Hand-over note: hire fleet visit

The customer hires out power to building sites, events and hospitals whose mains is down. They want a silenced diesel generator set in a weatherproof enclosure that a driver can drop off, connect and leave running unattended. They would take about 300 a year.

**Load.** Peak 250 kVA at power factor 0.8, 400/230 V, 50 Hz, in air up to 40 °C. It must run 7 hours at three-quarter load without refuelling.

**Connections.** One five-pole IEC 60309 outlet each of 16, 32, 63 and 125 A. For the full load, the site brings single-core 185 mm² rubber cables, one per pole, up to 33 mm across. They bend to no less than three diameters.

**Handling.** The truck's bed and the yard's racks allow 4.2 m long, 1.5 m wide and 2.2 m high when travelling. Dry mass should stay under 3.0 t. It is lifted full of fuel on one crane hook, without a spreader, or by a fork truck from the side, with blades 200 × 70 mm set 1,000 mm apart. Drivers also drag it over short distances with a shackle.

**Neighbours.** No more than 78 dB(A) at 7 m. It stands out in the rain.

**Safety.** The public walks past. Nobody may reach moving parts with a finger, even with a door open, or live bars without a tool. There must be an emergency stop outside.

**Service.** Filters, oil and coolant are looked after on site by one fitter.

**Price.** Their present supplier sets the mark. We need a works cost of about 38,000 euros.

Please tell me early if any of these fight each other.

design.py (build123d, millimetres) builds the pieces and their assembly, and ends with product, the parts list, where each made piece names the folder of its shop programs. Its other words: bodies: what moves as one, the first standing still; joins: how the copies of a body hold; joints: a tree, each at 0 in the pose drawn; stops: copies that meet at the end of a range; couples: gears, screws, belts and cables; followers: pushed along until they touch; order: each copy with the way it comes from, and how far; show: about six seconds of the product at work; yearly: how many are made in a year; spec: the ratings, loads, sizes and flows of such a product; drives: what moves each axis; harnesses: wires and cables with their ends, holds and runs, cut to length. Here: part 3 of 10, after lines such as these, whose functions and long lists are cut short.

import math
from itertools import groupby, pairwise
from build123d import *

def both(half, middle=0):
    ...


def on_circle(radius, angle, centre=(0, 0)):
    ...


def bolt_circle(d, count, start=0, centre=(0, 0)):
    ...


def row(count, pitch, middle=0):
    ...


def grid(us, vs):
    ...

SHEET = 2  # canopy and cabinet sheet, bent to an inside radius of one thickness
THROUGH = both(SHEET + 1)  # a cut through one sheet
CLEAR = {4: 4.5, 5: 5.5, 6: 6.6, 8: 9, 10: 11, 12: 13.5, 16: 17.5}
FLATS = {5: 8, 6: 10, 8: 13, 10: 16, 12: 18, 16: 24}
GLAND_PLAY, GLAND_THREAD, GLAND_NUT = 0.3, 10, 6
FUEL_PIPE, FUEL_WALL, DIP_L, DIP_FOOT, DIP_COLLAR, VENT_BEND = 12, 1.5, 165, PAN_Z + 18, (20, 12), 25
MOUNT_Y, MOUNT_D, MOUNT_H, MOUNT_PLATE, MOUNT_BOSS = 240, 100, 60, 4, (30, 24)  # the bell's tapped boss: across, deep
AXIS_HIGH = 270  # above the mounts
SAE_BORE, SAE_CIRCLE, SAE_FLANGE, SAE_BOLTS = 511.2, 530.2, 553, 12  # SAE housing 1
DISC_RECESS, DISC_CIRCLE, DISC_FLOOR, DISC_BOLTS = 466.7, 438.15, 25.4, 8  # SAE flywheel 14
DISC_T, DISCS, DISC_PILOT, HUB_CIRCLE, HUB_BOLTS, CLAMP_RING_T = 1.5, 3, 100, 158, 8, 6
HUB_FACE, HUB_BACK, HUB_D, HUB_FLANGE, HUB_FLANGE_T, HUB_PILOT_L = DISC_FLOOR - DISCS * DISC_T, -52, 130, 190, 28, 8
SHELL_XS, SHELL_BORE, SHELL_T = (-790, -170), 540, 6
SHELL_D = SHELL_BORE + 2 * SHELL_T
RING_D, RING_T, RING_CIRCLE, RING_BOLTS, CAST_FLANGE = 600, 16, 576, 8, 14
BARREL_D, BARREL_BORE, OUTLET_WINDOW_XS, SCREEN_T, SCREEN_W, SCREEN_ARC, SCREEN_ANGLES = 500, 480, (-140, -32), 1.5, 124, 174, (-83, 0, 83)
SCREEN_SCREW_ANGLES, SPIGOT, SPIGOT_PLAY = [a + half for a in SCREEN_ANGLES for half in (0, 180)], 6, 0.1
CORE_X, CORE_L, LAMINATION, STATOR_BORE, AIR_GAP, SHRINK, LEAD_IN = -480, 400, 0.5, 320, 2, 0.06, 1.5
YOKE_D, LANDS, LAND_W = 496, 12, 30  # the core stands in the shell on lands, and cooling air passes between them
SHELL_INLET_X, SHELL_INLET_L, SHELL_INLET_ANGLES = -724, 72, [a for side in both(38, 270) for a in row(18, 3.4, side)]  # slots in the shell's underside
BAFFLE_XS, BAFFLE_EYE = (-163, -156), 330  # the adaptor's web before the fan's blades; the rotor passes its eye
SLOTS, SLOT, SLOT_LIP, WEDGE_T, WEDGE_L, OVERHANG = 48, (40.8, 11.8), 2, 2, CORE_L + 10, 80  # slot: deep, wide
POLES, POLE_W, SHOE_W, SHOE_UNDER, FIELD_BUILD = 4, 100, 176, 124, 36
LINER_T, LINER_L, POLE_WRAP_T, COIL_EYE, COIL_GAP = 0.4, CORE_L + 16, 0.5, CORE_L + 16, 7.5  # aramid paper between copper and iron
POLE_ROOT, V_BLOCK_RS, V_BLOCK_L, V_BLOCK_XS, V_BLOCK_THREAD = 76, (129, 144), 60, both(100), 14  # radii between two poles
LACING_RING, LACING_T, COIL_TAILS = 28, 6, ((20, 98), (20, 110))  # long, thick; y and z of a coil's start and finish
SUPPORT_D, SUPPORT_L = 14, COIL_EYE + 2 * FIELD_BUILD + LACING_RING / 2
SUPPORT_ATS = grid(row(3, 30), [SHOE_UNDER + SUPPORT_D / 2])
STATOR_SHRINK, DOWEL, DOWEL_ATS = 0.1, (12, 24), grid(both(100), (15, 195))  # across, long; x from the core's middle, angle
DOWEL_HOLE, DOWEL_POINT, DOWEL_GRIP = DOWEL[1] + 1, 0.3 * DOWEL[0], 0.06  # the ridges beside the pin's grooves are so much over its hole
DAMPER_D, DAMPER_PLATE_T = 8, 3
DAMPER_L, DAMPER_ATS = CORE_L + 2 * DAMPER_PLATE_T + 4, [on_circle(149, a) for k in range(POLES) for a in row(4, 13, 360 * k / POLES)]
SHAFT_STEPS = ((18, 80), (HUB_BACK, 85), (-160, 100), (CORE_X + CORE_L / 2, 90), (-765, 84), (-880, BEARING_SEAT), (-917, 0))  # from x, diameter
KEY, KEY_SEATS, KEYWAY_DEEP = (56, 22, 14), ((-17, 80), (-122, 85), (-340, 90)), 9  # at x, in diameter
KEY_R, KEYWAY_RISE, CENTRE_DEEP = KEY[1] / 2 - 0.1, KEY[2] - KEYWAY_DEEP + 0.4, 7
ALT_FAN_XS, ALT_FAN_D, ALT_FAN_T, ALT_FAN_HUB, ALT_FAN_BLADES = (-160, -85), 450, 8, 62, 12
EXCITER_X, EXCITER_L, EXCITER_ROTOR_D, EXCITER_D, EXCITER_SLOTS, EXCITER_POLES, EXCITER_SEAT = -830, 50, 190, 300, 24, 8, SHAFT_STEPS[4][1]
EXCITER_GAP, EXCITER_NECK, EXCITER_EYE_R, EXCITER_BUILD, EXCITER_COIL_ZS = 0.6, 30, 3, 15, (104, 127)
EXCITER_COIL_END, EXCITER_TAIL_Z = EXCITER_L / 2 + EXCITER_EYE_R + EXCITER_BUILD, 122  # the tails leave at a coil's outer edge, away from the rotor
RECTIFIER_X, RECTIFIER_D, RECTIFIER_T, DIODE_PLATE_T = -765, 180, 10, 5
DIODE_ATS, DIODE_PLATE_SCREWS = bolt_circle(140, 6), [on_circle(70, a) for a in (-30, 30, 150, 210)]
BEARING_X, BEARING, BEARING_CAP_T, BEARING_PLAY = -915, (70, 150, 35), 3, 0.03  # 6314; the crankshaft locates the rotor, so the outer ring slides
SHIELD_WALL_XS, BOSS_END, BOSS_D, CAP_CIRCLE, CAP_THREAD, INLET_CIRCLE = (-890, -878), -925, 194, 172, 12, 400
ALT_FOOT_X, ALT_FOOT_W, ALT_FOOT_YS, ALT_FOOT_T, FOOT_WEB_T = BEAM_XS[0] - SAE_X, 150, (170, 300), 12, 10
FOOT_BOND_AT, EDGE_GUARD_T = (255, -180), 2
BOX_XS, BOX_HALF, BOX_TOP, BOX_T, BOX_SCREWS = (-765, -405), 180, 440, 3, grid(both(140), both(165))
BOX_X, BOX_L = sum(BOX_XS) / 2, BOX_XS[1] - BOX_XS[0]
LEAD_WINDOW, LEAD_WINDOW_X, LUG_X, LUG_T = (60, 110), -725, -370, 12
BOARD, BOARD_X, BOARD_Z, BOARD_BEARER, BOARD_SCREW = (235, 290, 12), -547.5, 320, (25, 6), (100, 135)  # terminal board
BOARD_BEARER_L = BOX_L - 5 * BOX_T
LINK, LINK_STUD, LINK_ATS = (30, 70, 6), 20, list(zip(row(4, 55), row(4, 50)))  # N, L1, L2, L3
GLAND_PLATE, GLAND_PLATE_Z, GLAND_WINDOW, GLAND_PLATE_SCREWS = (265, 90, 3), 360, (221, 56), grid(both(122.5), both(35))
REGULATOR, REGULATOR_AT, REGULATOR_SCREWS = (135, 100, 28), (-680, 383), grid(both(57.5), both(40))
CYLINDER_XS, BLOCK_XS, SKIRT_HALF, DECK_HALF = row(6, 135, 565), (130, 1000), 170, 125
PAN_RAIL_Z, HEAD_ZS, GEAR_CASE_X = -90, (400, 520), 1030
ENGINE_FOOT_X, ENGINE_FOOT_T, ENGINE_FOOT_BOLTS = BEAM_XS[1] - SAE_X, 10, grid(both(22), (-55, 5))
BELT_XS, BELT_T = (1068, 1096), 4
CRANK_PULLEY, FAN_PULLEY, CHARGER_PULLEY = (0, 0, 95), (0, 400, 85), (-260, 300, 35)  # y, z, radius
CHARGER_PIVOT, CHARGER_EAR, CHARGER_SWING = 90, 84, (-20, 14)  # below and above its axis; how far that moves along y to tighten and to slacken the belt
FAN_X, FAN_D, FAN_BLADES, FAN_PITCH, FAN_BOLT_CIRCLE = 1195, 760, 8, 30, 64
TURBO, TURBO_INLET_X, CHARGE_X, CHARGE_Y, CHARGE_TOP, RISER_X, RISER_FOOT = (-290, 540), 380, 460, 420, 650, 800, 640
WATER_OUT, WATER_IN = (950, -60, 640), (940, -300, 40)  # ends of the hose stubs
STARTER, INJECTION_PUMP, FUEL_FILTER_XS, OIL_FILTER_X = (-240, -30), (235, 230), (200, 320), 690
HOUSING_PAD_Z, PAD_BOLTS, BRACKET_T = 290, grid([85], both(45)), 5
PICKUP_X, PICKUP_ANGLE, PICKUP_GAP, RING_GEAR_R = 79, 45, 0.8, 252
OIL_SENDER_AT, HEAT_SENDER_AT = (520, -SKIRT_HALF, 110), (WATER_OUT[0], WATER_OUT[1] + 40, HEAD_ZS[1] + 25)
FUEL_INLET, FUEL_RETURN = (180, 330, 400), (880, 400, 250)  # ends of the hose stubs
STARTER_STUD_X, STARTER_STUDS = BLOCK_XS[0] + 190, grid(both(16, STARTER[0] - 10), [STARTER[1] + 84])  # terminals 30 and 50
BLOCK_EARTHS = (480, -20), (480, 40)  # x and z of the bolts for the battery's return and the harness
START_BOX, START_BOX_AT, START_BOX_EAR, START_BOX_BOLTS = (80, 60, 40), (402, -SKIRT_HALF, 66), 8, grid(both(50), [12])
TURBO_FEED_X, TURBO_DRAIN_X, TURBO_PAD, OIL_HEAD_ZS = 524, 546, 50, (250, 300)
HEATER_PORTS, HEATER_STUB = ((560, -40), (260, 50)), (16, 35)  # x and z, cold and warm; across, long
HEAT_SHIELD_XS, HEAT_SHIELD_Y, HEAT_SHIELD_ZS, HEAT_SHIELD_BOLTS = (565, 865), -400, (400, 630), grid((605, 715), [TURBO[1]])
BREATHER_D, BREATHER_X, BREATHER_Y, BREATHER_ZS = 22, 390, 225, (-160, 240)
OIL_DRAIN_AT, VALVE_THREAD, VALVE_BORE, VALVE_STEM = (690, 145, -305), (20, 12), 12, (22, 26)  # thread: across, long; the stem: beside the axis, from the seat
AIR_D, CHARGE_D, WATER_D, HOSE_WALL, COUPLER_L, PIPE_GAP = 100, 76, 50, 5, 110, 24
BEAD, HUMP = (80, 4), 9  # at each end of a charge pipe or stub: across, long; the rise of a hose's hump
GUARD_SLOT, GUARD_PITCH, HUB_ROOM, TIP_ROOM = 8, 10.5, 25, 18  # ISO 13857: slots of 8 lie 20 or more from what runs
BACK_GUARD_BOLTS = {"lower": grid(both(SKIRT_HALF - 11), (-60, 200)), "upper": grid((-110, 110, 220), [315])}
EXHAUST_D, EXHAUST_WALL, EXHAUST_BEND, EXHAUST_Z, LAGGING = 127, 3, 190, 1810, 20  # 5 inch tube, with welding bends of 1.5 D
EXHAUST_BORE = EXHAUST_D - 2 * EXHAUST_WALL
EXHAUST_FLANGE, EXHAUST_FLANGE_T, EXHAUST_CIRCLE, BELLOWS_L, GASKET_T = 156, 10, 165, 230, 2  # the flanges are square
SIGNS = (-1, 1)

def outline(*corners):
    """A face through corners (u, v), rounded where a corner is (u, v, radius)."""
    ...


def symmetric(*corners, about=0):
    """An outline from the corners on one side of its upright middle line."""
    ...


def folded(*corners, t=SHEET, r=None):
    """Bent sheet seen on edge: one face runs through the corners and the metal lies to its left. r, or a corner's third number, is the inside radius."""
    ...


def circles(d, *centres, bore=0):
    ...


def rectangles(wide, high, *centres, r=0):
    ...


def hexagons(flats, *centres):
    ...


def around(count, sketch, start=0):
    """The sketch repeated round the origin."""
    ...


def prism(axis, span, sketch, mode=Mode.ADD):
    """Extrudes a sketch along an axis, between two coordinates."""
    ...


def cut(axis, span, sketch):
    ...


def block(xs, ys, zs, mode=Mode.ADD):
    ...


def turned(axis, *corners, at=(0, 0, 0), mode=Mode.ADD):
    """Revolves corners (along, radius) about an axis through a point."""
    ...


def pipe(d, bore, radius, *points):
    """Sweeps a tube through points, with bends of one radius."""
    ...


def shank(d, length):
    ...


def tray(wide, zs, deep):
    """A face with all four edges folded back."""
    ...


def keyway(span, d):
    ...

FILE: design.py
def lead_window(mode, grow=0):
    """It is cut before rolling, so its sides point to the axis."""
    long, wide = (v + 2 * grow for v in LEAD_WINDOW)
    loft([Pos(LEAD_WINDOW_X, 0, z) * rectangles(long, wide * 2 * z / SHELL_BORE, r=15 + grow) for z in both(20, SHELL_BORE / 2)], mode=mode)


def dowel_seats(middle=0):
    """Places on the shell over the stator core's lands, with z pointing outward."""
    return [Pos(middle + x, 0, 0) * Rot(X=angle - 90) * Pos(0, 0, SHELL_D / 2) for x, angle in DOWEL_ATS]


def rolled_shell():
    with BuildPart() as part:
        prism("x", SHELL_XS, circles(SHELL_D, bore=SHELL_BORE))
        lead_window(Mode.SUBTRACT)
        with Locations(*[Pos(SHELL_INLET_X, 0, 0) * Rot(X=angle - 90) * Pos(0, 0, SHELL_D / 2) for angle in SHELL_INLET_ANGLES]):
            Box(SHELL_INLET_L, GUARD_SLOT, 3 * SHELL_T, mode=Mode.SUBTRACT)
    return part.part


def make_alternator_shell():
    with BuildPart() as part:
        add(rolled_shell())
        with Locations(*dowel_seats(CORE_X)):
            Hole(DOWEL[0] / 2, DOWEL[1])
    return part.part


def make_stator_dowel():
    with BuildPart() as part:
        shank(DOWEL[0] + DOWEL_GRIP, DOWEL[1])
    return part.part


def make_edge_guard():
    """Lines the window that the stator's leads pass."""
    with BuildPart() as part:
        prism("x", SHELL_XS, circles(SHELL_D + 2 * EDGE_GUARD_T, bore=SHELL_BORE - 2 * EDGE_GUARD_T))
        lead_window(Mode.INTERSECT, EDGE_GUARD_T)
        lead_window(Mode.SUBTRACT, -EDGE_GUARD_T)
        add(rolled_shell(), mode=Mode.SUBTRACT)
    return part.part


def make_shell_ring():
    with BuildPart() as part:
        prism("x", both(RING_T / 2), circles(RING_D, bore=SHELL_D + 0.4))
        cut("x", both(RING_T), circles(10, *bolt_circle(RING_CIRCLE, RING_BOLTS, 22.5)))  # tapped M10
    return part.part


def make_alternator_foot():
    with BuildPart() as part:
        prism("z", (0, ALT_FOOT_T), rectangles(ALT_FOOT_W, ALT_FOOT_YS[1] - ALT_FOOT_YS[0], (0, sum(ALT_FOOT_YS) / 2 - MOUNT_Y), r=6))
        cut("z", (0, ALT_FOOT_T), circles(CLEAR[16]))
    return part.part


def make_foot_web():
    (inner, outer), low = ALT_FOOT_YS, ALT_FOOT_T - AXIS_HIGH
    with BuildPart() as part:
        prism("x", both(FOOT_WEB_T / 2), outline((inner, low), (outer, low), (outer, low + 30), (SHELL_D / 2, -80), (inner, -80)))
        cut("x", both(FOOT_WEB_T), circles(SHELL_D))
        cut("x", both(FOOT_WEB_T), circles(10, FOOT_BOND_AT))  # tapped M10
    return part.part


def make_alternator_lug():
    top = SHELL_D / 2 + 70
    with BuildPart() as part:
        prism("x", both(LUG_T / 2), symmetric((60, SHELL_BORE / 2 - 10), (28, top, 28)))
        cut("x", both(LUG_T), circles(SHELL_D))
        cut("x", both(LUG_T), circles(32, (0, top - 34)))
    return part.part


def stacked_stator():
    (deep, wide), span = SLOT, both(CORE_L / 2)
    with BuildPart() as part:
        with BuildSketch(Plane.YZ.offset(span[0])):
            Circle(YOKE_D / 2)
            with PolarLocations(SHELL_BORE / 2, LANDS, 180 / LANDS):
                Rectangle(SHELL_D - YOKE_D, LAND_W)
            Circle((SHELL_BORE + STATOR_SHRINK) / 2, mode=Mode.INTERSECT)
            Circle(STATOR_BORE / 2, mode=Mode.SUBTRACT)
            with PolarLocations(STATOR_BORE / 2 + SLOT_LIP, SLOTS):
                Rectangle(WEDGE_T + deep, wide, align=(Align.MIN, Align.CENTER), mode=Mode.SUBTRACT)
                Rectangle(3 * SLOT_LIP, 4, mode=Mode.SUBTRACT)
        extrude(amount=CORE_L)
    return part.part


def make_stator_core():
    with BuildPart() as part:
        add(stacked_stator())
        with Locations(*dowel_seats()):
            Hole(DOWEL[0] / 2, DOWEL_HOLE)
            with Locations(Pos(0, 0, -DOWEL_HOLE - DOWEL_POINT / 2)):  # the drill's point
                Cone(0, DOWEL[0] / 2, DOWEL_POINT, mode=Mode.SUBTRACT)
    return part.part


def make_stator_winding():
    inner, half = STATOR_BORE / 2 + SLOT_LIP + WEDGE_T, CORE_L / 2
    with BuildPart() as part:
        for s in SIGNS:
            turned("x", (s * (half + 10), inner + 1), (s * (half + OVERHANG), inner + 4, 18), (s * (half + OVERHANG), inner + 56, 18), (s * (half + 10), inner + SLOT[0] + 4))
        prism("x", both(half + 12), around(SLOTS, rectangles(*[v - 2 * LINER_T for v in SLOT], (inner + SLOT[0] / 2, 0))))
    return part.part


def make_slot_liner():
    """Laps over under the wedge, and stands out of the core at both ends."""
    with BuildPart() as part:
        Box(LINER_L, *SLOT)
        Box(LINER_L, *[v - 2 * LINER_T for v in SLOT], mode=Mode.SUBTRACT)
    return part.part


def make_slot_wedge():
    with BuildPart() as part:
        Box(WEDGE_L, WEDGE_T, SLOT[1])
    return part.part


def shaft_profile(stock=0):
    """Corners (x, radius) from the drive end; each seat has a chamfer at its end nearer the shaft's end."""
    corners, below = [], 0
    for (start, d), (end, beyond) in pairwise(SHAFT_STEPS):
        radius, chamfer = d / 2 + stock, 1 + stock
        corners += [(start, radius - chamfer), (start - chamfer, radius)] if d > below else [(start, radius)]
        corners += [(end + chamfer, radius), (end, radius - chamfer)] if d > beyond else [(end, radius)]
        below = d
    return corners


def make_rotor_shaft():
    front, back, centre = SHAFT_STEPS[0][0], SHAFT_STEPS[-1][0], CENTRE_DEEP * math.tan(math.radians(30))
    with BuildPart() as part:
        turned("x", (front - CENTRE_DEEP, 0), (front, centre), *shaft_profile(), (back, centre), (back + CENTRE_DEEP, 0))
        for x, d in KEY_SEATS:
            cut("z", (d / 2 - KEYWAY_DEEP, d), rectangles(*KEY[:2], (x, 0), r=KEY_R))
    return part.part


def make_shaft_key():
    with BuildPart() as part:
        prism("z", (0, KEY[2]), rectangles(*KEY[:2], r=KEY_R))
    return part.part


def pole_cross(span, wide):
    prism("x", span, around(POLES, symmetric((wide / 2, 0), (wide / 2, SHOE_UNDER), (SHOE_W / 2, SHOE_UNDER), (SHOE_W / 2, STATOR_BORE / 2))))
    prism("x", span, circles(STATOR_BORE - 2 * AIR_GAP), Mode.INTERSECT)
    cut("x", span, circles(DAMPER_D + 0.05, *DAMPER_ATS))
    cut("x", span, around(POLES, circles(SUPPORT_D + 0.05, *SUPPORT_ATS)))


def between_poles(radius):
    """Places of the V blocks, with z pointing outward."""
    return [Rot(X=360 * (k + 0.5) / POLES) * Pos(x, 0, radius) for k in range(POLES) for x in V_BLOCK_XS]


def stacked_rotor():
    span, seat = both(CORE_L / 2), KEY_SEATS[2][1]
    with BuildPart() as part:
        pole_cross(span, POLE_W)
        prism("x", span, around(POLES, rectangles(POLE_ROOT, 20, (POLE_ROOT / 2, 0)), 180 / POLES))  # flats between the poles
        cut("x", span, circles(seat - SHRINK))
        keyway(span, seat)
    return part.part


def make_rotor_core():
    with BuildPart() as part:
        add(stacked_rotor())
        with Locations(*between_poles(POLE_ROOT)):
            Hole(4, V_BLOCK_THREAD)  # tapped M8
            Hole(3.4, V_BLOCK_THREAD + 3)
    return part.part


def make_damper_plate():
    """Shorts the damper bars at each end of the core."""
    span = both(DAMPER_PLATE_T / 2)
    with BuildPart() as part:
        pole_cross(span, POLE_W - 4)
        cut("x", span, circles(104))
    return part.part


def make_damper_bar():
    with BuildPart() as part:
        prism("x", both(DAMPER_L / 2), circles(DAMPER_D))
    return part.part


def round_pole(grow):
    return rectangles(COIL_EYE + 2 * grow, POLE_W + 2 * grow, r=8 + grow)


def make_pole_wrap():
    """Lies round the pole and under its shoe."""
    low = POLE_W / 2 + COIL_GAP
    with BuildPart() as part:
        prism("z", (low, SHOE_UNDER), round_pole(POLE_WRAP_T))
        prism("z", (SHOE_UNDER - POLE_WRAP_T, SHOE_UNDER), round_pole(POLE_WRAP_T + FIELD_BUILD))
        cut("z", (low, SHOE_UNDER), round_pole(0))
    return part.part


def make_field_coil():
    """Wound on the pole that points along z; it thins toward the root, where its neighbours lie."""
    span = (POLE_W / 2 + COIL_GAP + 3, SHOE_UNDER - POLE_WRAP_T)
    with BuildPart() as part:
        prism("z", span, round_pole(POLE_WRAP_T + FIELD_BUILD))
        cut("z", span, round_pole(POLE_WRAP_T))
        prism("x", both(CORE_L), symmetric((1, 1 + COIL_GAP), (SHOE_UNDER, SHOE_UNDER + COIL_GAP)), Mode.INTERSECT)
    return part.part


def v_block_section():
    apex = (POLE_W / 2 + POLE_WRAP_T + FIELD_BUILD) * math.sqrt(2)
    return [(s * (r - apex), r) for s in (1, -1) for r in V_BLOCK_RS[::s]]


def make_v_block():
    """Bolted between two poles, it holds the sides of both coils in."""
    with BuildPart() as part:
        prism("x", both(V_BLOCK_L / 2), outline(*v_block_section()))
        cut("z", V_BLOCK_RS, circles(CLEAR[8]))
    return part.part


def make_coil_support():
    """Runs through a pole's shoe and reaches over the end turns."""
    with BuildPart() as part:
        prism("x", both(SUPPORT_L / 2), circles(SUPPORT_D))
    return part.part


def make_lacing_ring():
    """Sits inside the coil supports, against the coils' ends. The rotor's leads are laced into its bore, where their own pull presses them home."""
    with BuildPart() as part:
        prism("x", (-LACING_RING, 0), circles(2 * SHOE_UNDER, bore=2 * (SHOE_UNDER - LACING_T)))
    return part.part

def fan_casting():
    (back, front), tip = ALT_FAN_XS, ALT_FAN_D / 2
    turned("x", (back, 0), (back, ALT_FAN_HUB), (front - ALT_FAN_T, ALT_FAN_HUB + 4, 8), (front - ALT_FAN_T, tip), (front, tip), (front, 0))
    extrude(Plane.YZ.offset(front - ALT_FAN_T) * around(ALT_FAN_BLADES, rectangles(90, ALT_FAN_T, (tip - 50, 0), r=3.5)), amount=-58, taper=1.5)
    disc = faces().filter_by(Plane.YZ).filter_by_position(Axis.X, back + 1, front - 1).sort_by(SortBy.AREA)[-1]
    fillet([edge for root in disc.inner_wires() if len(root.edges()) > 1 for edge in root.edges()], 3)


def make_alternator_fan():
    seat = KEY_SEATS[1][1]
    with BuildPart() as part:
        fan_casting()
        cut("x", ALT_FAN_XS, circles(seat - SHRINK))
        keyway(ALT_FAN_XS, seat)
    return part.part


def bore_profile(front, back, seat):
    """Corners (x, radius) of a bore that is shrunk onto a seat, with a chamfer at the end that goes on first."""
    radius = (seat - SHRINK) / 2
    return [(front, radius), (back + math.copysign(LEAD_IN, front - back), radius), (back, radius + LEAD_IN)]


def hub_profile():
    """Corners (x, radius) of the outside, from the back."""
    neck, rim, pilot, under, nose = HUB_D / 2, HUB_FLANGE / 2, DISC_PILOT / 2 - 0.05, HUB_FACE - HUB_FLANGE_T, HUB_FACE + HUB_PILOT_L
    return [(HUB_BACK, neck - 1), (HUB_BACK + 1, neck), (under - 3, neck), (under, neck + 3), (under, rim - 1), (under + 1, rim),
            (HUB_FACE - 1, rim), (HUB_FACE, rim - 1), (HUB_FACE, pilot), (nose - 1, pilot), (nose, pilot - 1)]


def make_coupling_hub():
    seat, nose = KEY_SEATS[0][1], HUB_FACE + HUB_PILOT_L
    with BuildPart() as part:
        turned("x", *hub_profile(), *bore_profile(nose, HUB_BACK, seat))
        cut("x", (HUB_FACE - HUB_FLANGE_T, HUB_FACE), circles(12, *bolt_circle(HUB_CIRCLE, HUB_BOLTS)))  # tapped M12
        keyway((HUB_BACK, nose), seat)
    return part.part


def make_coupling_disc():  # SAE disc 14
    with BuildPart() as part:
        prism("x", (0, DISC_T), circles(DISC_RECESS - 0.1, bore=DISC_PILOT))
        cut("x", THROUGH, circles(CLEAR[12], *bolt_circle(HUB_CIRCLE, HUB_BOLTS)))
        cut("x", THROUGH, circles(CLEAR[12], *bolt_circle(DISC_CIRCLE, DISC_BOLTS, 22.5)))
    return part.part


def make_disc_clamp_ring():
    with BuildPart() as part:
        prism("x", (0, CLAMP_RING_T), circles(196, bore=DISC_PILOT + 0.5))
        cut("x", (0, CLAMP_RING_T), circles(CLEAR[12], *bolt_circle(HUB_CIRCLE, HUB_BOLTS)))
    return part.part


def screen_screws(radius, angles):
    """Places round the adaptor, with z pointing outward; angle 0 is +y."""
    return [Pos(sum(OUTLET_WINDOW_XS) / 2, 0, 0) * Rot(X=angle - 90) * Pos(0, 0, radius) for angle in angles]


def adaptor_casting():
    back, inner, outer = SHELL_XS[1], BARREL_BORE / 2, BARREL_D / 2
    pilot, spigot = (SAE_BORE - SPIGOT_PLAY) / 2, (SHELL_BORE - SPIGOT_PLAY) / 2
    turned("x", (SPIGOT, inner), (SPIGOT, pilot - 1), (SPIGOT - 1, pilot), (0, pilot), (0, SAE_FLANGE / 2), (-CAST_FLANGE, SAE_FLANGE / 2), (-CAST_FLANGE, outer, 3),
           (back + CAST_FLANGE, outer, 5), (back + CAST_FLANGE, RING_D / 2), (back, RING_D / 2), (back, spigot), (back - SPIGOT + 1, spigot), (back - SPIGOT, spigot - 1), (back - SPIGOT, spigot - 12),
           (BAFFLE_XS[0], inner, 8), (BAFFLE_XS[0], BAFFLE_EYE / 2, 3), (BAFFLE_XS[1], BAFFLE_EYE / 2, 3), (BAFFLE_XS[1], inner, 5))  # the web parts the fan's suction from its delivery
    for window in screen_screws(outer - 100, (45, 135, 225, 315)):  # air leaves and the disc bolts are reached here
        extrude(window * rectangles(OUTLET_WINDOW_XS[1] - OUTLET_WINDOW_XS[0], 280, r=12), amount=110, mode=Mode.SUBTRACT)


def make_adaptor():  # SAE adaptor 1
    back = SHELL_XS[1]
    with BuildPart() as part:
        adaptor_casting()
        cut("x", (-CAST_FLANGE, 0), circles(CLEAR[10], *bolt_circle(SAE_CIRCLE, SAE_BOLTS, 15)))
        cut("x", (back, back + CAST_FLANGE), circles(CLEAR[10], *bolt_circle(RING_CIRCLE, RING_BOLTS, 22.5)))
        with Locations(*screen_screws(BARREL_D / 2, SCREEN_SCREW_ANGLES)):
            Cylinder(3, 30, mode=Mode.SUBTRACT)  # tapped M6
    return part.part


def make_outlet_screen():
    middle, reach = sum(OUTLET_WINDOW_XS) / 2, BARREL_D
    with BuildPart() as part:
        prism("x", both(SCREEN_W / 2, middle), circles(BARREL_D + 2 * SCREEN_T, bore=BARREL_D))
        prism("x", both(SCREEN_W / 2, middle), outline((0, 0), *[on_circle(reach, a) for a in row(3, SCREEN_ARC / 2)]), Mode.INTERSECT)
        with Locations(*screen_screws(BARREL_D / 2, SCREEN_ANGLES)):
            Cylinder(CLEAR[6] / 2, 10, mode=Mode.SUBTRACT)
        with Locations(*screen_screws(BARREL_D / 2, [a for side in (-45, 45) for a in row(22, 3, side)])):
            Box(100, GUARD_SLOT, 10, mode=Mode.SUBTRACT)
    return part.part


def shield_casting():
    face, (outside, inside), inner, outer = SHELL_XS[0], SHIELD_WALL_XS, BARREL_BORE / 2, BARREL_D / 2
    seat, (floor, mouth), spigot = EXCITER_D / 2, both(EXCITER_L / 2, EXCITER_X), (SHELL_BORE - SPIGOT_PLAY) / 2
    bearing = (BEARING[1] + BEARING_PLAY) / 2
    turned("x", (face - CAST_FLANGE, inner + 3), (face + SPIGOT, spigot - 14), (face + SPIGOT, spigot - 1), (face + SPIGOT - 1, spigot), (face, spigot), (face, RING_D / 2), (face - CAST_FLANGE, RING_D / 2),
           (face - CAST_FLANGE, outer + 4, 5), (outside, outer, 8), (outside, BOSS_D / 2 + 1, 4), (BOSS_END, BOSS_D / 2), (BOSS_END, bearing),
           (inside - 1.5, bearing), (inside, bearing + 1.5), (inside, seat - 8, 4), (floor, seat - 7), (floor, seat), (mouth - 1, seat), (mouth, seat + 1),
           (mouth, seat + 9), (inside, seat + 11, 4), (inside, inner, 5))
    with BuildSketch() as inlets:
        for quarter in range(4):
            SlotArc(CenterArc((0, 0), INLET_CIRCLE / 2, 90 * quarter + 16, 58, mode=Mode.PRIVATE), 66)
    extrude(Plane.YZ.offset(outside - 1) * inlets.sketch, amount=inside - outside + 2, taper=2, mode=Mode.SUBTRACT)


def make_end_shield():
    face = SHELL_XS[0]
    with BuildPart() as part:
        shield_casting()
        cut("x", (face - CAST_FLANGE, face), circles(CLEAR[10], *bolt_circle(RING_CIRCLE, RING_BOLTS, 22.5)))
        cut("x", SHIELD_WALL_XS, circles(6, *bolt_circle(INLET_CIRCLE, 4)))  # tapped M6
        cut("x", (BOSS_END, BOSS_END + CAP_THREAD), circles(6, *bolt_circle(CAP_CIRCLE, 4, 45)))  # tapped M6
        cut("x", (BOSS_END, BOSS_END + CAP_THREAD + 3), circles(5, *bolt_circle(CAP_CIRCLE, 4, 45)))
    return part.part


def make_inlet_screen():
    with BuildPart() as part:
        prism("x", (-SCREEN_T, 0), circles(BARREL_BORE, bore=BOSS_D + 16))
        cut("x", THROUGH, circles(CLEAR[6], *bolt_circle(INLET_CIRCLE, 4)))
        with Locations(*[Rot(X=a) * Pos(0, INLET_CIRCLE / 2, 0) for quarter in range(4) for a in row(21, 3.5, 45 + 90 * quarter)]):
            Box(10, 62, GUARD_SLOT, mode=Mode.SUBTRACT)
    return part.part


def make_bearing_cap():
    with BuildPart() as part:
        prism("x", (-BEARING_CAP_T, 0), circles(BOSS_D))
        cut("x", (-BEARING_CAP_T, 0), circles(CLEAR[6], *bolt_circle(CAP_CIRCLE, 4, 45)))
    return part.part


def make_exciter_rotor_core():
    span = both(EXCITER_L / 2)
    with BuildPart() as part:
        prism("x", span, circles(EXCITER_ROTOR_D, bore=EXCITER_SEAT - SHRINK))
        cut("x", span, around(EXCITER_SLOTS, symmetric((4.5, 70), (4.5, 92), (1.5, 92), (1.5, 96))))
    return part.part


def make_exciter_winding():
    half = EXCITER_L / 2
    with BuildPart() as part:
        for s in SIGNS:
            turned("x", (s * (half + 3), 66), (s * (half + 19), 64, 6), (s * (half + 19), 93, 6), (s * (half + 3), 93))
        prism("x", both(half + 4), around(EXCITER_SLOTS, symmetric((4.5, 70), (4.5, 92))))
    return part.part


def make_exciter_stator_core():
    span, neck, shoe = both(EXCITER_L / 2), EXCITER_NECK / 2, EXCITER_COIL_ZS[0]
    with BuildPart() as part:
        prism("x", span, circles(EXCITER_D + STATOR_SHRINK, bore=EXCITER_D - 36))
        prism("x", span, around(EXCITER_POLES, symmetric((27, 88), (27, shoe), (neck, shoe), (neck, 135))))
        cut("x", span, circles(EXCITER_ROTOR_D + 2 * EXCITER_GAP))
    return part.part


def make_exciter_field_coil():
    with BuildPart() as part:
        prism("z", EXCITER_COIL_ZS, rectangles(2 * EXCITER_COIL_END, EXCITER_NECK + 2 * EXCITER_BUILD, r=EXCITER_EYE_R + EXCITER_BUILD))
        cut("z", EXCITER_COIL_ZS, rectangles(EXCITER_L + 2 * EXCITER_EYE_R, EXCITER_NECK, r=EXCITER_EYE_R))
    return part.part


def make_rectifier_disc():
    span = (-RECTIFIER_T, 0)
    with BuildPart() as part:
        turned("x", *bore_profile(*span, EXCITER_SEAT), *grid(span[::-1], [RECTIFIER_D / 2]))
        cut("x", span, circles(8, *DIODE_ATS))
        cut("x", span, circles(5, *DIODE_PLATE_SCREWS))  # tapped M5
    return part.part


def make_diode_plate():
    """Heat sink and pole of three diodes: one plate is plus, the other minus."""
    span = (0, DIODE_PLATE_T)
    with BuildPart() as part:
        prism("x", span, circles(RECTIFIER_D, bore=104))
        block(span, (5, RECTIFIER_D), both(RECTIFIER_D), Mode.INTERSECT)
        cut("x", span, circles(6, *DIODE_ATS))  # tapped M6
        cut("x", span, circles(CLEAR[5], *DIODE_PLATE_SCREWS))
    return part.part


def make_varistor():
    """Its two tags lie under a screw of each diode plate."""
    (y, z), high = DIODE_PLATE_SCREWS[1], 72
    with BuildPart() as part:
        prism("x", (0, 8), circles(26, (0, high)))
        prism("x", (0, 1), outline((y + 6, z - 7, 5), (y + 14, z + 14), (42, high + 8), (-42, high + 8), (-y - 14, z + 14), (-y - 6, z - 7, 5),
                                   (6 - y, z - 7, 5), (6 - y, z + 20), (-38, high), (38, high), (y - 6, z + 20), (y - 6, z - 7, 5)))
        cut("x", THROUGH, circles(CLEAR[5], *grid(both(y), [z])))
    return part.part


def make_diode():
    with BuildPart() as part:
        prism("z", (0, 5), hexagons(17))
        turned("z", (5, 0), (5, 7), (12, 7, 2), (12, 2), (24, 2), (24, 0))
        shank(6, 11)
    return part.part


def make_terminal_box_end():
    half = BOX_HALF - BOX_T
    with BuildPart() as part:
        prism("x", both(BOX_T / 2), symmetric((half, 0), (half, BOX_TOP - BOX_T, BOX_T + 1)))
        cut("x", both(BOX_T), circles(SHELL_D))
    return part.part


def box_side():
    low = math.sqrt((SHELL_D / 2) ** 2 - (BOX_HALF - BOX_T) ** 2)
    prism("x", both(BOX_L / 2), folded((BOX_HALF, low), (BOX_HALF, BOX_TOP), (BOX_HALF - 26, BOX_TOP), t=BOX_T))
    cut("z", (BOX_TOP - BOX_T, BOX_TOP), circles(6, *BOX_SCREWS))  # tapped M6


def make_terminal_box_side():
    with BuildPart() as part:
        box_side()
        cut("y", (0, BOX_HALF), circles(CLEAR[4], *[(REGULATOR_AT[0] - BOX_X + u, REGULATOR_AT[1] + v) for u, v in REGULATOR_SCREWS]))
    return part.part


def make_terminal_box_cable_side():
    x = BOX_X - BOARD_X
    with BuildPart() as part:
        box_side()
        cut("y", (0, BOX_HALF), rectangles(*GLAND_WINDOW, (x, GLAND_PLATE_Z), r=8))
        cut("y", (0, BOX_HALF), circles(6, *[(x + u, GLAND_PLATE_Z + v) for u, v in GLAND_PLATE_SCREWS]))  # tapped M6
    return part.part


def make_gland_plate():
    """Aluminium, so that no steel lies round a single phase."""
    wide, high, t = GLAND_PLATE
    with BuildPart() as part:
        prism("z", (0, t), rectangles(wide, high, r=5))
        cut("z", (0, t), circles(32 + GLAND_PLAY, *[(x, 0) for x, _ in LINK_ATS]))
        cut("z", (0, t), circles(CLEAR[6], *GLAND_PLATE_SCREWS))
    return part.part


def make_board_bearer():
    wide, t = BOARD_BEARER
    with BuildPart() as part:
        block(both(BOARD_BEARER_L / 2), both(wide / 2), both(t / 2))
        cut("z", both(t), circles(6, *grid(both(BOARD_SCREW[0], BOARD_X - BOX_X), [0])))  # tapped M6
    return part.part


def link_studs():
    return [(x, y + v) for x, y in LINK_ATS for v in both(LINK_STUD)]


def make_terminal_board():
    with BuildPart() as part:
        Box(*BOARD)
        cut("z", both(BOARD[2]), circles(CLEAR[10], *link_studs()))
        cut("z", both(BOARD[2]), circles(CLEAR[6], *grid(*map(both, BOARD_SCREW))))
    return part.part


def make_terminal_link():
    with BuildPart() as part:
        Box(*LINK)
        cut("z", both(LINK[2]), circles(CLEAR[10], *grid([0], both(LINK_STUD))))
    return part.part


def potted_unit(size, screws, hole, ways):
    """A regulator in its tray, with trimmers and a row of terminals along its lower edge."""
    wide, high, deep = size
    with BuildPart() as part:
        prism("z", (0, 8), rectangles(wide, high, r=4))
        prism("z", (8, deep - 2), rectangles(wide - 30, high - 30, (0, 10), r=3))
        prism("z", (deep - 2, deep), circles(8, *grid(row(3, 22), [20])))
        block(both(5 * ways), (8 - high / 2, 22 - high / 2), (8, 22))
        cut("y", (8 - high / 2, 16 - high / 2), rectangles(5, 5, *grid(row(ways, 10), [15])))
        cut("z", (0, 8), circles(hole, *screws))
    return part.part


def make_voltage_regulator():
    return potted_unit(REGULATOR, REGULATOR_SCREWS, 4, 4)


def make_terminal_box_lid():
    with BuildPart() as part:
        tray(BOX_L + 10, both(BOX_HALF + 5), 20)
        cut("y", THROUGH, circles(CLEAR[6], *BOX_SCREWS))
    return part.part


# ---------------------------------------------------------------- engine, bought complete


def pickup_seat():
    return Pos(PICKUP_X, 0, 0) * Rot(X=PICKUP_ANGLE - 90) * Pos(0, 0, SAE_FLANGE / 2)


def clip_seats():
    """Where the clips of the engine's harnesses are bolted to the housing and the block."""
    housing = {name: Pos(x, 0, 0) * Rot(X=angle - 90) * Pos(0, 0, SAE_FLANGE / 2) * Rot(Z=turn) for name, x, angle, turn in (("entry", 60, 150, 0), ("rise", 29, 120, 90), ("fall", 29, 60, 90))}
    sides = {"starter": (300, -SKIRT_HALF, 117), "charger": (565, -DECK_HALF, 253), "filters": (200, SKIRT_HALF, 117), "pump": (470, SKIRT_HALF, 117), "front": (880, SKIRT_HALF, 117)}
    return housing | {name: Location(Plane(at, x_dir=(-at[1] if at[2] < 200 else at[1], 0, 0), z_dir=(0, at[1], 0))) for name, at in sides.items()}


def bolt_seats():
    """Where the belt's back guards are bolted to the gear case, and the start box to the block."""
    return {**{name: facing("x", *[(GEAR_CASE_X, *at) for at in ats]) for name, ats in BACK_GUARD_BOLTS.items()},
            "start box": [Pos(START_BOX_AT) * Rot(X=90) * Pos(*at) for at in START_BOX_BOLTS]}


def hose_bead(axis, end, way, *centres):
    """The bead behind which a charge hose is clamped; way: from the end back along the tube."""
    prism(axis, (end, end + way * BEAD[1]), circles(BEAD[0], *centres, bore=CHARGE_D - 1))


def make_engine_block():
    (back, front), (pump_y, pump_z), (_, fan_z, _), (charger_y, charger_z, _) = BLOCK_XS, INJECTION_PUMP, FAN_PULLEY, CHARGER_PULLEY
    (water_x, water_y, water_z), pivot_z = WATER_IN, charger_z - CHARGER_PIVOT
    with BuildPart() as part:
        prism("x", BLOCK_XS, symmetric((SKIRT_HALF, PAN_RAIL_Z), (SKIRT_HALF, 150, 30), (DECK_HALF, 220, 30), (DECK_HALF, HEAD_ZS[0])))
        prism("z", (190, 380), circles(130, *grid(CYLINDER_XS, both(70))))  # water jackets
        turned("x", (0, 0), (0, SAE_FLANGE / 2), (100, SAE_FLANGE / 2, 15), (back, 230), (back, 0))  # SAE housing 1
        block((20, 110), both(70), (250, HOUSING_PAD_Z))
        prism("x", (95, back), circles(140, STARTER))
        prism("x", (front, GEAR_CASE_X), outline((-SKIRT_HALF, PAN_RAIL_Z), (SKIRT_HALF, PAN_RAIL_Z), (SKIRT_HALF, 60, 30), (pump_y + 85, pump_z - 30, 60),
                                                 (pump_y + 60, pump_z + 100, 60), (-SKIRT_HALF, pump_z + 100, 40)))
        prism("x", (front, BELT_XS[0] - 8), symmetric((70, 300), (45, fan_z + 45, 40)))  # fan bracket and spindle
        prism("x", (front, BELT_XS[1] + 30), circles(40, (0, fan_z)))
        prism("x", (front - 50, front), outline((-DECK_HALF, pivot_z - 17), (-DECK_HALF, pivot_z + 17), (charger_y - 17, pivot_z + 17, 16), (charger_y - 17, pivot_z - 17, 16)))  # the charging alternator swings on this
        prism("x", (water_x - 50, front), circles(130, (-200, 130)))  # water pump
        pipe(WATER_D, 0, 40, (water_x, -200, 130), (water_x, water_y, 130), WATER_IN)
        block(both(55, OIL_FILTER_X), (-300, -DECK_HALF), OIL_HEAD_ZS)  # oil filter head
        prism("y", (0, DECK_HALF + 20), circles(2 * BREATHER_D, (BREATHER_X, BREATHER_ZS[1])))  # oil trap of the breather
        prism("y", (SKIRT_HALF, SKIRT_HALF + HEATER_STUB[1]), circles(HEATER_STUB[0], *HEATER_PORTS, bore=HEATER_STUB[0] - 4))
        cut("z", (water_z, water_z + 45), circles(WATER_D - 8, (water_x, water_y)))
        cut("x", (0, 92), circles(SAE_BORE))
        cut("x", (0, GEAR_CASE_X), circles(100))
        cut("x", (0, 24), circles(10, *bolt_circle(SAE_CIRCLE, SAE_BOLTS, 15)))
        cut("z", (HOUSING_PAD_Z - 18, HOUSING_PAD_Z), circles(8, *PAD_BOLTS))
        cut("y", (-SKIRT_HALF, 14 - SKIRT_HALF), circles(10, OIL_SENDER_AT[::2]))
        extrude(pickup_seat() * circles(16), amount=-30, mode=Mode.SUBTRACT)
        cut("y", (-SKIRT_HALF, 20 - SKIRT_HALF), circles(10, *BLOCK_EARTHS))
        with Locations(*clip_seats().values(), *sum(bolt_seats().values(), [])):
            Hole(3, 14)
        for s in SIGNS:
            cut("y", (s * (DECK_HALF + 2), s * (DECK_HALF + 12)), circles(40, *grid(CYLINDER_XS, [335])))  # core plugs
            cut("y", (s * (SKIRT_HALF - 30), s * SKIRT_HALF), circles(12, *[(ENGINE_FOOT_X + u, v) for u, v in ENGINE_FOOT_BOLTS]))
    return part.part


def make_crankshaft():
    """With its flywheel (SAE flywheel 14), ring gear, damper and pulley."""
    (start, end), pulley = BELT_XS, CRANK_PULLEY[2]
    with BuildPart() as part:
        turned("x", (52, 0), (52, 112), (DISC_FLOOR, 112), (DISC_FLOOR, DISC_RECESS / 2), (18, DISC_RECESS / 2), (18, 242), (70, 242),
               (70, RING_GEAR_R), (88, RING_GEAR_R), (88, 70), (91.9, 70), (91.9, 49.95),
               (GEAR_CASE_X + 0.1, 49.95), (GEAR_CASE_X + 0.1, 65), (GEAR_CASE_X + 5, 65), (GEAR_CASE_X + 5, 140, 3), (start - 6, 140, 3), (start - 6, pulley + 3), (start - 1, pulley + 3),
               (start - 1, pulley), (end + 1, pulley), (end + 1, pulley + 3), (end + 4, pulley + 3), (end + 4, 0))
        cut("x", (DISC_FLOOR, DISC_FLOOR + 26), circles(12, *bolt_circle(DISC_CIRCLE, DISC_BOLTS, 22.5)))
    return part.part


def make_sump():
    with BuildPart() as part:
        prism("z", (PAN_RAIL_Z - 8, PAN_RAIL_Z), rectangles(730, 2 * SKIRT_HALF - 4, (515, 0), r=30))
        extrude(Plane.XY.offset(PAN_RAIL_Z - 8) * rectangles(690, 2 * SKIRT_HALF - 44, (515, 0), r=60), amount=-250, taper=5)
        fillet(part.edges().group_by(Axis.Z)[0], 25)
        prism("y", (0, OIL_DRAIN_AT[1]), circles(36, OIL_DRAIN_AT[::2]))
        cut("y", both(VALVE_THREAD[1] + 4, OIL_DRAIN_AT[1]), circles(VALVE_THREAD[0], OIL_DRAIN_AT[::2]))
        prism("z", (PAN_RAIL_Z - 14, PAN_RAIL_Z - 8), hexagons(13, *grid(row(9, 80, 515), both(SKIRT_HALF - 12))))
    return part.part


def make_drain_valve():
    """The origin lies in the seat of its thread, and the stem points along y."""
    (d, long), (stem, middle) = VALVE_THREAD, VALVE_STEM
    with BuildPart() as part:
        turned("z", (-long, 0), (-long, d / 2), (10, d / 2), (10, 15, 2), (42, 15, 4), (42, 8), (64, 8), (64, 9), (70, 7.5), (70, 0))
        prism("z", (0, 10), hexagons(27))
        prism("y", (0, stem), circles(14, (0, middle)))
        cut("y", (10, stem), circles(8.1, (0, middle)))
        cut("z", (-long, 70), circles(VALVE_BORE))
    return part.part


def make_drain_lever():
    with BuildPart() as part:
        prism("y", (10 - VALVE_STEM[0], 0), circles(8))
        prism("y", (0, 3), rectangles(65, 15, (25, 0), r=7))
        prism("y", (3, 8), hexagons(10))
    return part.part


def make_breather():
    """Leads the crankcase's fumes down into the cooling air."""
    low, high = BREATHER_ZS
    with BuildPart() as part:
        pipe(BREATHER_D, BREATHER_D - 3, 35, (BREATHER_X, DECK_HALF + 20, high), (BREATHER_X, BREATHER_Y, high), (BREATHER_X, BREATHER_Y, low))
    return part.part


def make_cylinder_head():
    (back, front), (low, high), (water_x, water_y, water_z) = BLOCK_XS, HEAD_ZS, WATER_OUT
    with BuildPart() as part:
        prism("z", HEAD_ZS, rectangles(front - back - 10, 2 * DECK_HALF, ((back + front) / 2, 0), r=12))
        prism("x", (back + 40, front - 50), rectangles(70, 80, (DECK_HALF + 15, low + 70), r=15))  # inlet manifold
        pipe(CHARGE_D, 0, 80, (CHARGE_X, DECK_HALF, low + 70), (CHARGE_X, CHARGE_Y, low + 70), (CHARGE_X, CHARGE_Y, CHARGE_TOP))
        turned("z", (high, 0), (high, 40), (high + 60, 40, 12), (high + 60, WATER_D / 2), (water_z, WATER_D / 2), (water_z, 0), at=(water_x, water_y, 0))  # thermostat housing
        for x in (back + 15, front - 25):  # lifting eyes
            prism("x", both(5, x), symmetric((100, high), (90, high + 85, 28), about=60))
            cut("x", both(5, x), circles(32, (60, high + 54)))
        cut("z", (water_z - 50, water_z), circles(WATER_D - 8, (water_x, water_y)))
        cut("y", (HEAT_SENDER_AT[1] - 22, HEAT_SENDER_AT[1]), circles(14, HEAT_SENDER_AT[::2]))
        hose_bead("z", CHARGE_TOP, -1, (CHARGE_X, CHARGE_Y))
        cut("z", (CHARGE_TOP - 80, CHARGE_TOP), circles(CHARGE_D - 8, (CHARGE_X, CHARGE_Y)))
    return part.part


def make_rocker_cover():
    top = HEAD_ZS[1] + 90
    with BuildPart() as part:
        extrude(Plane.XY.offset(HEAD_ZS[1]) * rectangles(735, 190, (535, -20), r=35), amount=90, taper=4)
        fillet(part.edges().group_by(Axis.Z)[-1], 20)
        prism("z", (top, top + 8), hexagons(15, *grid(row(5, 135, 500), [-20])))
        prism("z", (top, top + 28), circles(56, (840, -20)))  # oil filler
    return part.part


def flange_outline(*centres):
    return rectangles(EXHAUST_FLANGE, EXHAUST_FLANGE, *centres, r=20)


def make_exhaust_manifold():
    """With the turbine housing and its outlet elbow."""
    (y, z), log = TURBO, (-DECK_HALF - 48, HEAD_ZS[0] + 45)
    with BuildPart() as part:
        turned("x", (CYLINDER_XS[0] - 32, 0), (CYLINDER_XS[0] - 32, 30, 20), (CYLINDER_XS[-1] + 32, 30, 20), (CYLINDER_XS[-1] + 32, 0), at=(0, *log))
        prism("y", (log[0], -DECK_HALF), circles(46, *grid(CYLINDER_XS, log[1:])))
        prism("y", (-DECK_HALF - 12, -DECK_HALF), rectangles(62, 80, *grid(CYLINDER_XS, log[1:]), r=14))
        prism("x", (578, 632), outline((log[0], log[1] - 20), (y, z - 70), (y, z), (log[0], log[1] + 20)))
        turned("x", (495, 0), (495, 45), (560, 45), (560, 88, 30), (650, 88, 30), (650, 0), at=(0, y, z))
        pipe(EXHAUST_D + 6, 0, 80, (640, y, z), (RISER_X, y, z), (RISER_X, y, RISER_FOOT - 6))
        block((TURBO_FEED_X - 10, TURBO_DRAIN_X + 11), both(16, y), both(TURBO_PAD, z))  # oil flanges of the bearing housing
        prism("y", (HEAT_SHIELD_Y + SHEET, y), circles(22, *HEAT_SHIELD_BOLTS))
        cut("y", (HEAT_SHIELD_Y, HEAT_SHIELD_Y + 20), circles(8, *HEAT_SHIELD_BOLTS))
        prism("z", (RISER_FOOT - 14, RISER_FOOT), flange_outline((RISER_X, y)))
        cut("z", (RISER_FOOT - 25, RISER_FOOT), circles(EXHAUST_BORE, (RISER_X, y)))
        cut("z", (RISER_FOOT - 14, RISER_FOOT), circles(10, *bolt_circle(EXHAUST_CIRCLE, 4, 45, (RISER_X, y))))
    return part.part


def make_compressor():
    y, z = TURBO
    with BuildPart() as part:
        turned("x", (TURBO_INLET_X + 50, 0), (TURBO_INLET_X + 50, AIR_D / 2 - 5), (TURBO_INLET_X, AIR_D / 2 - 5), (TURBO_INLET_X, AIR_D / 2),
               (420, AIR_D / 2), (420, 100, 30), (495, 100, 30), (495, 0), at=(0, y, z))
        pipe(60, 0, 45, (CHARGE_X, y - 60, z), (CHARGE_X, -CHARGE_Y, z), (CHARGE_X, -CHARGE_Y, CHARGE_TOP - 45))
        turned("z", (CHARGE_TOP - 50, 0), (CHARGE_TOP - 50, CHARGE_D / 2), (CHARGE_TOP, CHARGE_D / 2), (CHARGE_TOP, CHARGE_D / 2 - 4), (CHARGE_TOP - 40, 25), (CHARGE_TOP - 40, 0),
               at=(CHARGE_X, -CHARGE_Y, 0))
        hose_bead("z", CHARGE_TOP, -1, (CHARGE_X, -CHARGE_Y))
    return part.part


def make_injection_pump():
    """Inline pump with its electric governor actuator and lift pump."""
    y, z = INJECTION_PUMP
    with BuildPart() as part:
        prism("x", (920, BLOCK_XS[1]), circles(110, (y, z)))
        prism("x", (660, 920), rectangles(96, 160, (y, z + 25), r=18))
        prism("x", (550, 660), rectangles(116, 180, (y, z + 25), r=30))
        prism("z", (z + 105, z + 135), hexagons(22, *grid(row(6, 38, 790), [y])))
        prism("y", (y, y + 95), circles(56, (790, z - 10)))
    return part.part


def make_injector_pipes():
    y, z = INJECTION_PUMP
    with BuildPart() as part:
        for k, (start, end) in enumerate(zip(row(6, 38, 790), CYLINDER_XS)):
            high = HEAD_ZS[1] + 45 + 9 * k
            run = [(start, y, high), (end, y - 40, high)] if abs(end - start) > 40 else [(start, y, high)]
            pipe(6, 0, 14, (start, y, z + 135), *run, (end, 100, high), (end, 100, HEAD_ZS[1] + 10))
        prism("z", (HEAD_ZS[1], HEAD_ZS[1] + 25), hexagons(22, *grid(CYLINDER_XS, [100])))  # injectors
    return part.part


def make_fuel_pipe(name):
    """Low-pressure side: tank to separator, separator to lift pump, lift pump to filter, filter to the pump's gallery, and back to the tank."""
    (y, z), (separator, fine), head = INJECTION_PUMP, FUEL_FILTER_XS, (DECK_HALF + 160, HEAD_ZS[0] + 65)
    runs = {"inlet": [(FUEL_INLET[0], *head), (*FUEL_INLET[:2], head[1]), FUEL_INLET],
            "suction": [(separator + 20, *head), (separator + 20, 375, head[1]), (separator + 20, 375, z - 24), (790, 375, z - 24), (790, y + 95, z - 24)],
            "lift": [(fine - 20, *head), (fine - 20, 355, head[1]), (fine - 20, 355, z + 4), (790, 355, z + 4), (790, y + 95, z + 4)],
            "gallery": [(fine + 20, *head), (fine + 20, 320, head[1]), (fine + 20, 320, z + 70), (700, 320, z + 70), (700, y + 48, z + 70)],
            "return": [(FUEL_RETURN[0], y + 48, z + 70), (*FUEL_RETURN[:2], z + 70), FUEL_RETURN]}
    with BuildPart() as part:
        pipe(FUEL_PIPE, FUEL_PIPE - 2 * FUEL_WALL, 20, *runs[name])
    return part.part


def make_turbo_oil_feed():
    (y, z), x, head = TURBO, OIL_FILTER_X - 35, OIL_HEAD_ZS[1]
    with BuildPart() as part:
        pipe(8, 5, 18, (x, y + 10, head), (x, y + 10, head + 25), (TURBO_FEED_X, y - 70, head + 25), (TURBO_FEED_X, y - 70, z + 85), (TURBO_FEED_X, y, z + 85), (TURBO_FEED_X, y, z + TURBO_PAD))
    return part.part


def make_turbo_oil_drain():
    y, z = TURBO
    with BuildPart() as part:
        pipe(18, 15, 45, (TURBO_DRAIN_X, y, z - TURBO_PAD), (TURBO_DRAIN_X, y, 380), (TURBO_DRAIN_X, -DECK_HALF - 35, 345), (TURBO_DRAIN_X, -DECK_HALF, 345))
    return part.part


def make_dipstick():
    x, y = 430, SKIRT_HALF + 45
    with BuildPart() as part:
        pipe(10, 0, 30, (x, SKIRT_HALF, -50), (x, y, -50), (x, y, 262))
        prism("y", both(3, y), circles(40, (x, 278), bore=28))
    return part.part


def make_speed_pickup():
    tip = RING_GEAR_R + PICKUP_GAP - SAE_FLANGE / 2
    with BuildPart() as part:
        turned("z", (tip, 0), (tip, 5), (tip + 3, 8), (36, 8), (36, 0))
        prism("z", (0, 8), hexagons(24))  # locknut
    return part.part


def make_oil_sender():
    with BuildPart() as part:
        shank(10, 10)
        prism("z", (0, 9), hexagons(17))
        turned("z", (9, 0), (9, 22, 4), (52, 22, 4), (52, 0))
    return part.part


def make_heat_sender():
    with BuildPart() as part:
        shank(14, 16)
        prism("z", (0, 10), hexagons(19))
        prism("z", (10, 26), circles(17))
    return part.part


def make_fuel_filter():
    with BuildPart() as part:
        block(both(40), (-70, 40), (0, 30))
        turned("z", (0, 0), (0, 47), (-190, 47, 14), (-190, 0))
    return part.part


def make_oil_filter():
    with BuildPart() as part:
        turned("z", (0, 0), (0, 59), (-260, 59, 18), (-260, 0))
    return part.part


def make_starter():
    (y, z), back = STARTER, BLOCK_XS[0]
    with BuildPart() as part:
        turned("x", (back, 0), (back, 66), (back + 14, 66), (back + 14, 50), (back + 80, 50), (back + 80, 57), (back + 300, 57, 12), (back + 300, 0), at=(0, y, z))
        prism("x", (back + 40, STARTER_STUD_X), circles(64, (y - 10, z + 76)))  # solenoid
        prism("x", (STARTER_STUD_X, STARTER_STUD_X + 22), circles(10, *STARTER_STUDS))
        prism("x", (STARTER_STUD_X + 8, STARTER_STUD_X + 16), hexagons(FLATS[10], *STARTER_STUDS))
    return part.part


def make_start_box():
    """The starter's relay, and the fuses of all that the battery stud feeds."""
    wide, high, deep = START_BOX
    with BuildPart() as part:
        prism("z", (0, deep), rectangles(wide, high, r=5))
        prism("z", (0, START_BOX_EAR), rectangles(wide + 36, 20, (0, START_BOX_BOLTS[0][1]), r=6))
        cut("z", (0, START_BOX_EAR), circles(CLEAR[6], *START_BOX_BOLTS))
    return part.part

def make_charging_alternator():
    (y, z, _), front, bracket = CHARGER_PULLEY, BELT_XS[0] - 5, BLOCK_XS[1] - 50
    ear, pivot = z + CHARGER_EAR, z - CHARGER_PIVOT
    tight, slack = (y + round(move * (ear - pivot) / CHARGER_PIVOT) for move in CHARGER_SWING)
    with BuildPart() as part:
        turned("x", (front - 190, 0), (front - 190, 70, 15), (front - 20, 70, 20), (front - 20, 25), (front, 25), (front, 8.5), (BELT_XS[1], 8.5), (BELT_XS[1], 0), at=(0, y, z))
        cut("x", (front - 190, front - 150), circles(12, *bolt_circle(140, 16, 0, (y, z))))
        prism("x", (bracket - 20, bracket), symmetric((y + 16, pivot - 16, 15), (y + 24, z - 60), about=y))  # foot, with the pivot bolt
        prism("x", (bracket - 27, bracket - 20), hexagons(FLATS[10], (y, pivot)))
        prism("x", (955, 970), symmetric((y + 24, z + 60), (y + 16, ear + 16, 15), about=y))  # ear, and the slotted link that tensions the belt
        prism("x", (970, 976), outline((-DECK_HALF, ear - 15), (-DECK_HALF, ear + 15), (tight - 16, ear + 15, 14), (tight - 16, ear - 15, 14)))
        cut("x", (970, 976), rectangles(slack - tight + CLEAR[10], CLEAR[10], ((tight + slack) / 2, ear), r=5))
        prism("x", (976, 983), hexagons(FLATS[10], (y, ear)))
    return part.part


def pulley_rim(radius):
    start, end = BELT_XS
    return (start - 4.9, radius + 3), (start - 1, radius + 3), (start - 1, radius), (end + 1, radius), (end + 1, radius + 3), (end + 4, radius + 3)


def make_charger_pulley():
    start, end = BELT_XS
    with BuildPart() as part:
        turned("x", (start - 4.9, 8.55), *pulley_rim(CHARGER_PULLEY[2]), (end + 4, 0), (end + 0.1, 0), (end + 0.1, 8.55))
        prism("x", (end + 4, end + 14), hexagons(24))
    return part.part


def make_fan_hub():
    start, end = BELT_XS
    with BuildPart() as part:
        turned("x", (start - 7.9, 20.05), (start - 7.9, 35), (start - 4.9, 35), *pulley_rim(FAN_PULLEY[2]), (end + 4, 45, 8), (FAN_X, 45), (FAN_X, 15), (FAN_X + 8, 15), (FAN_X + 8, 0),
               (end + 30.1, 0), (end + 30.1, 20.05))
        cut("x", (FAN_X - 30, FAN_X), circles(10, *bolt_circle(FAN_BOLT_CIRCLE, 4)))
    return part.part
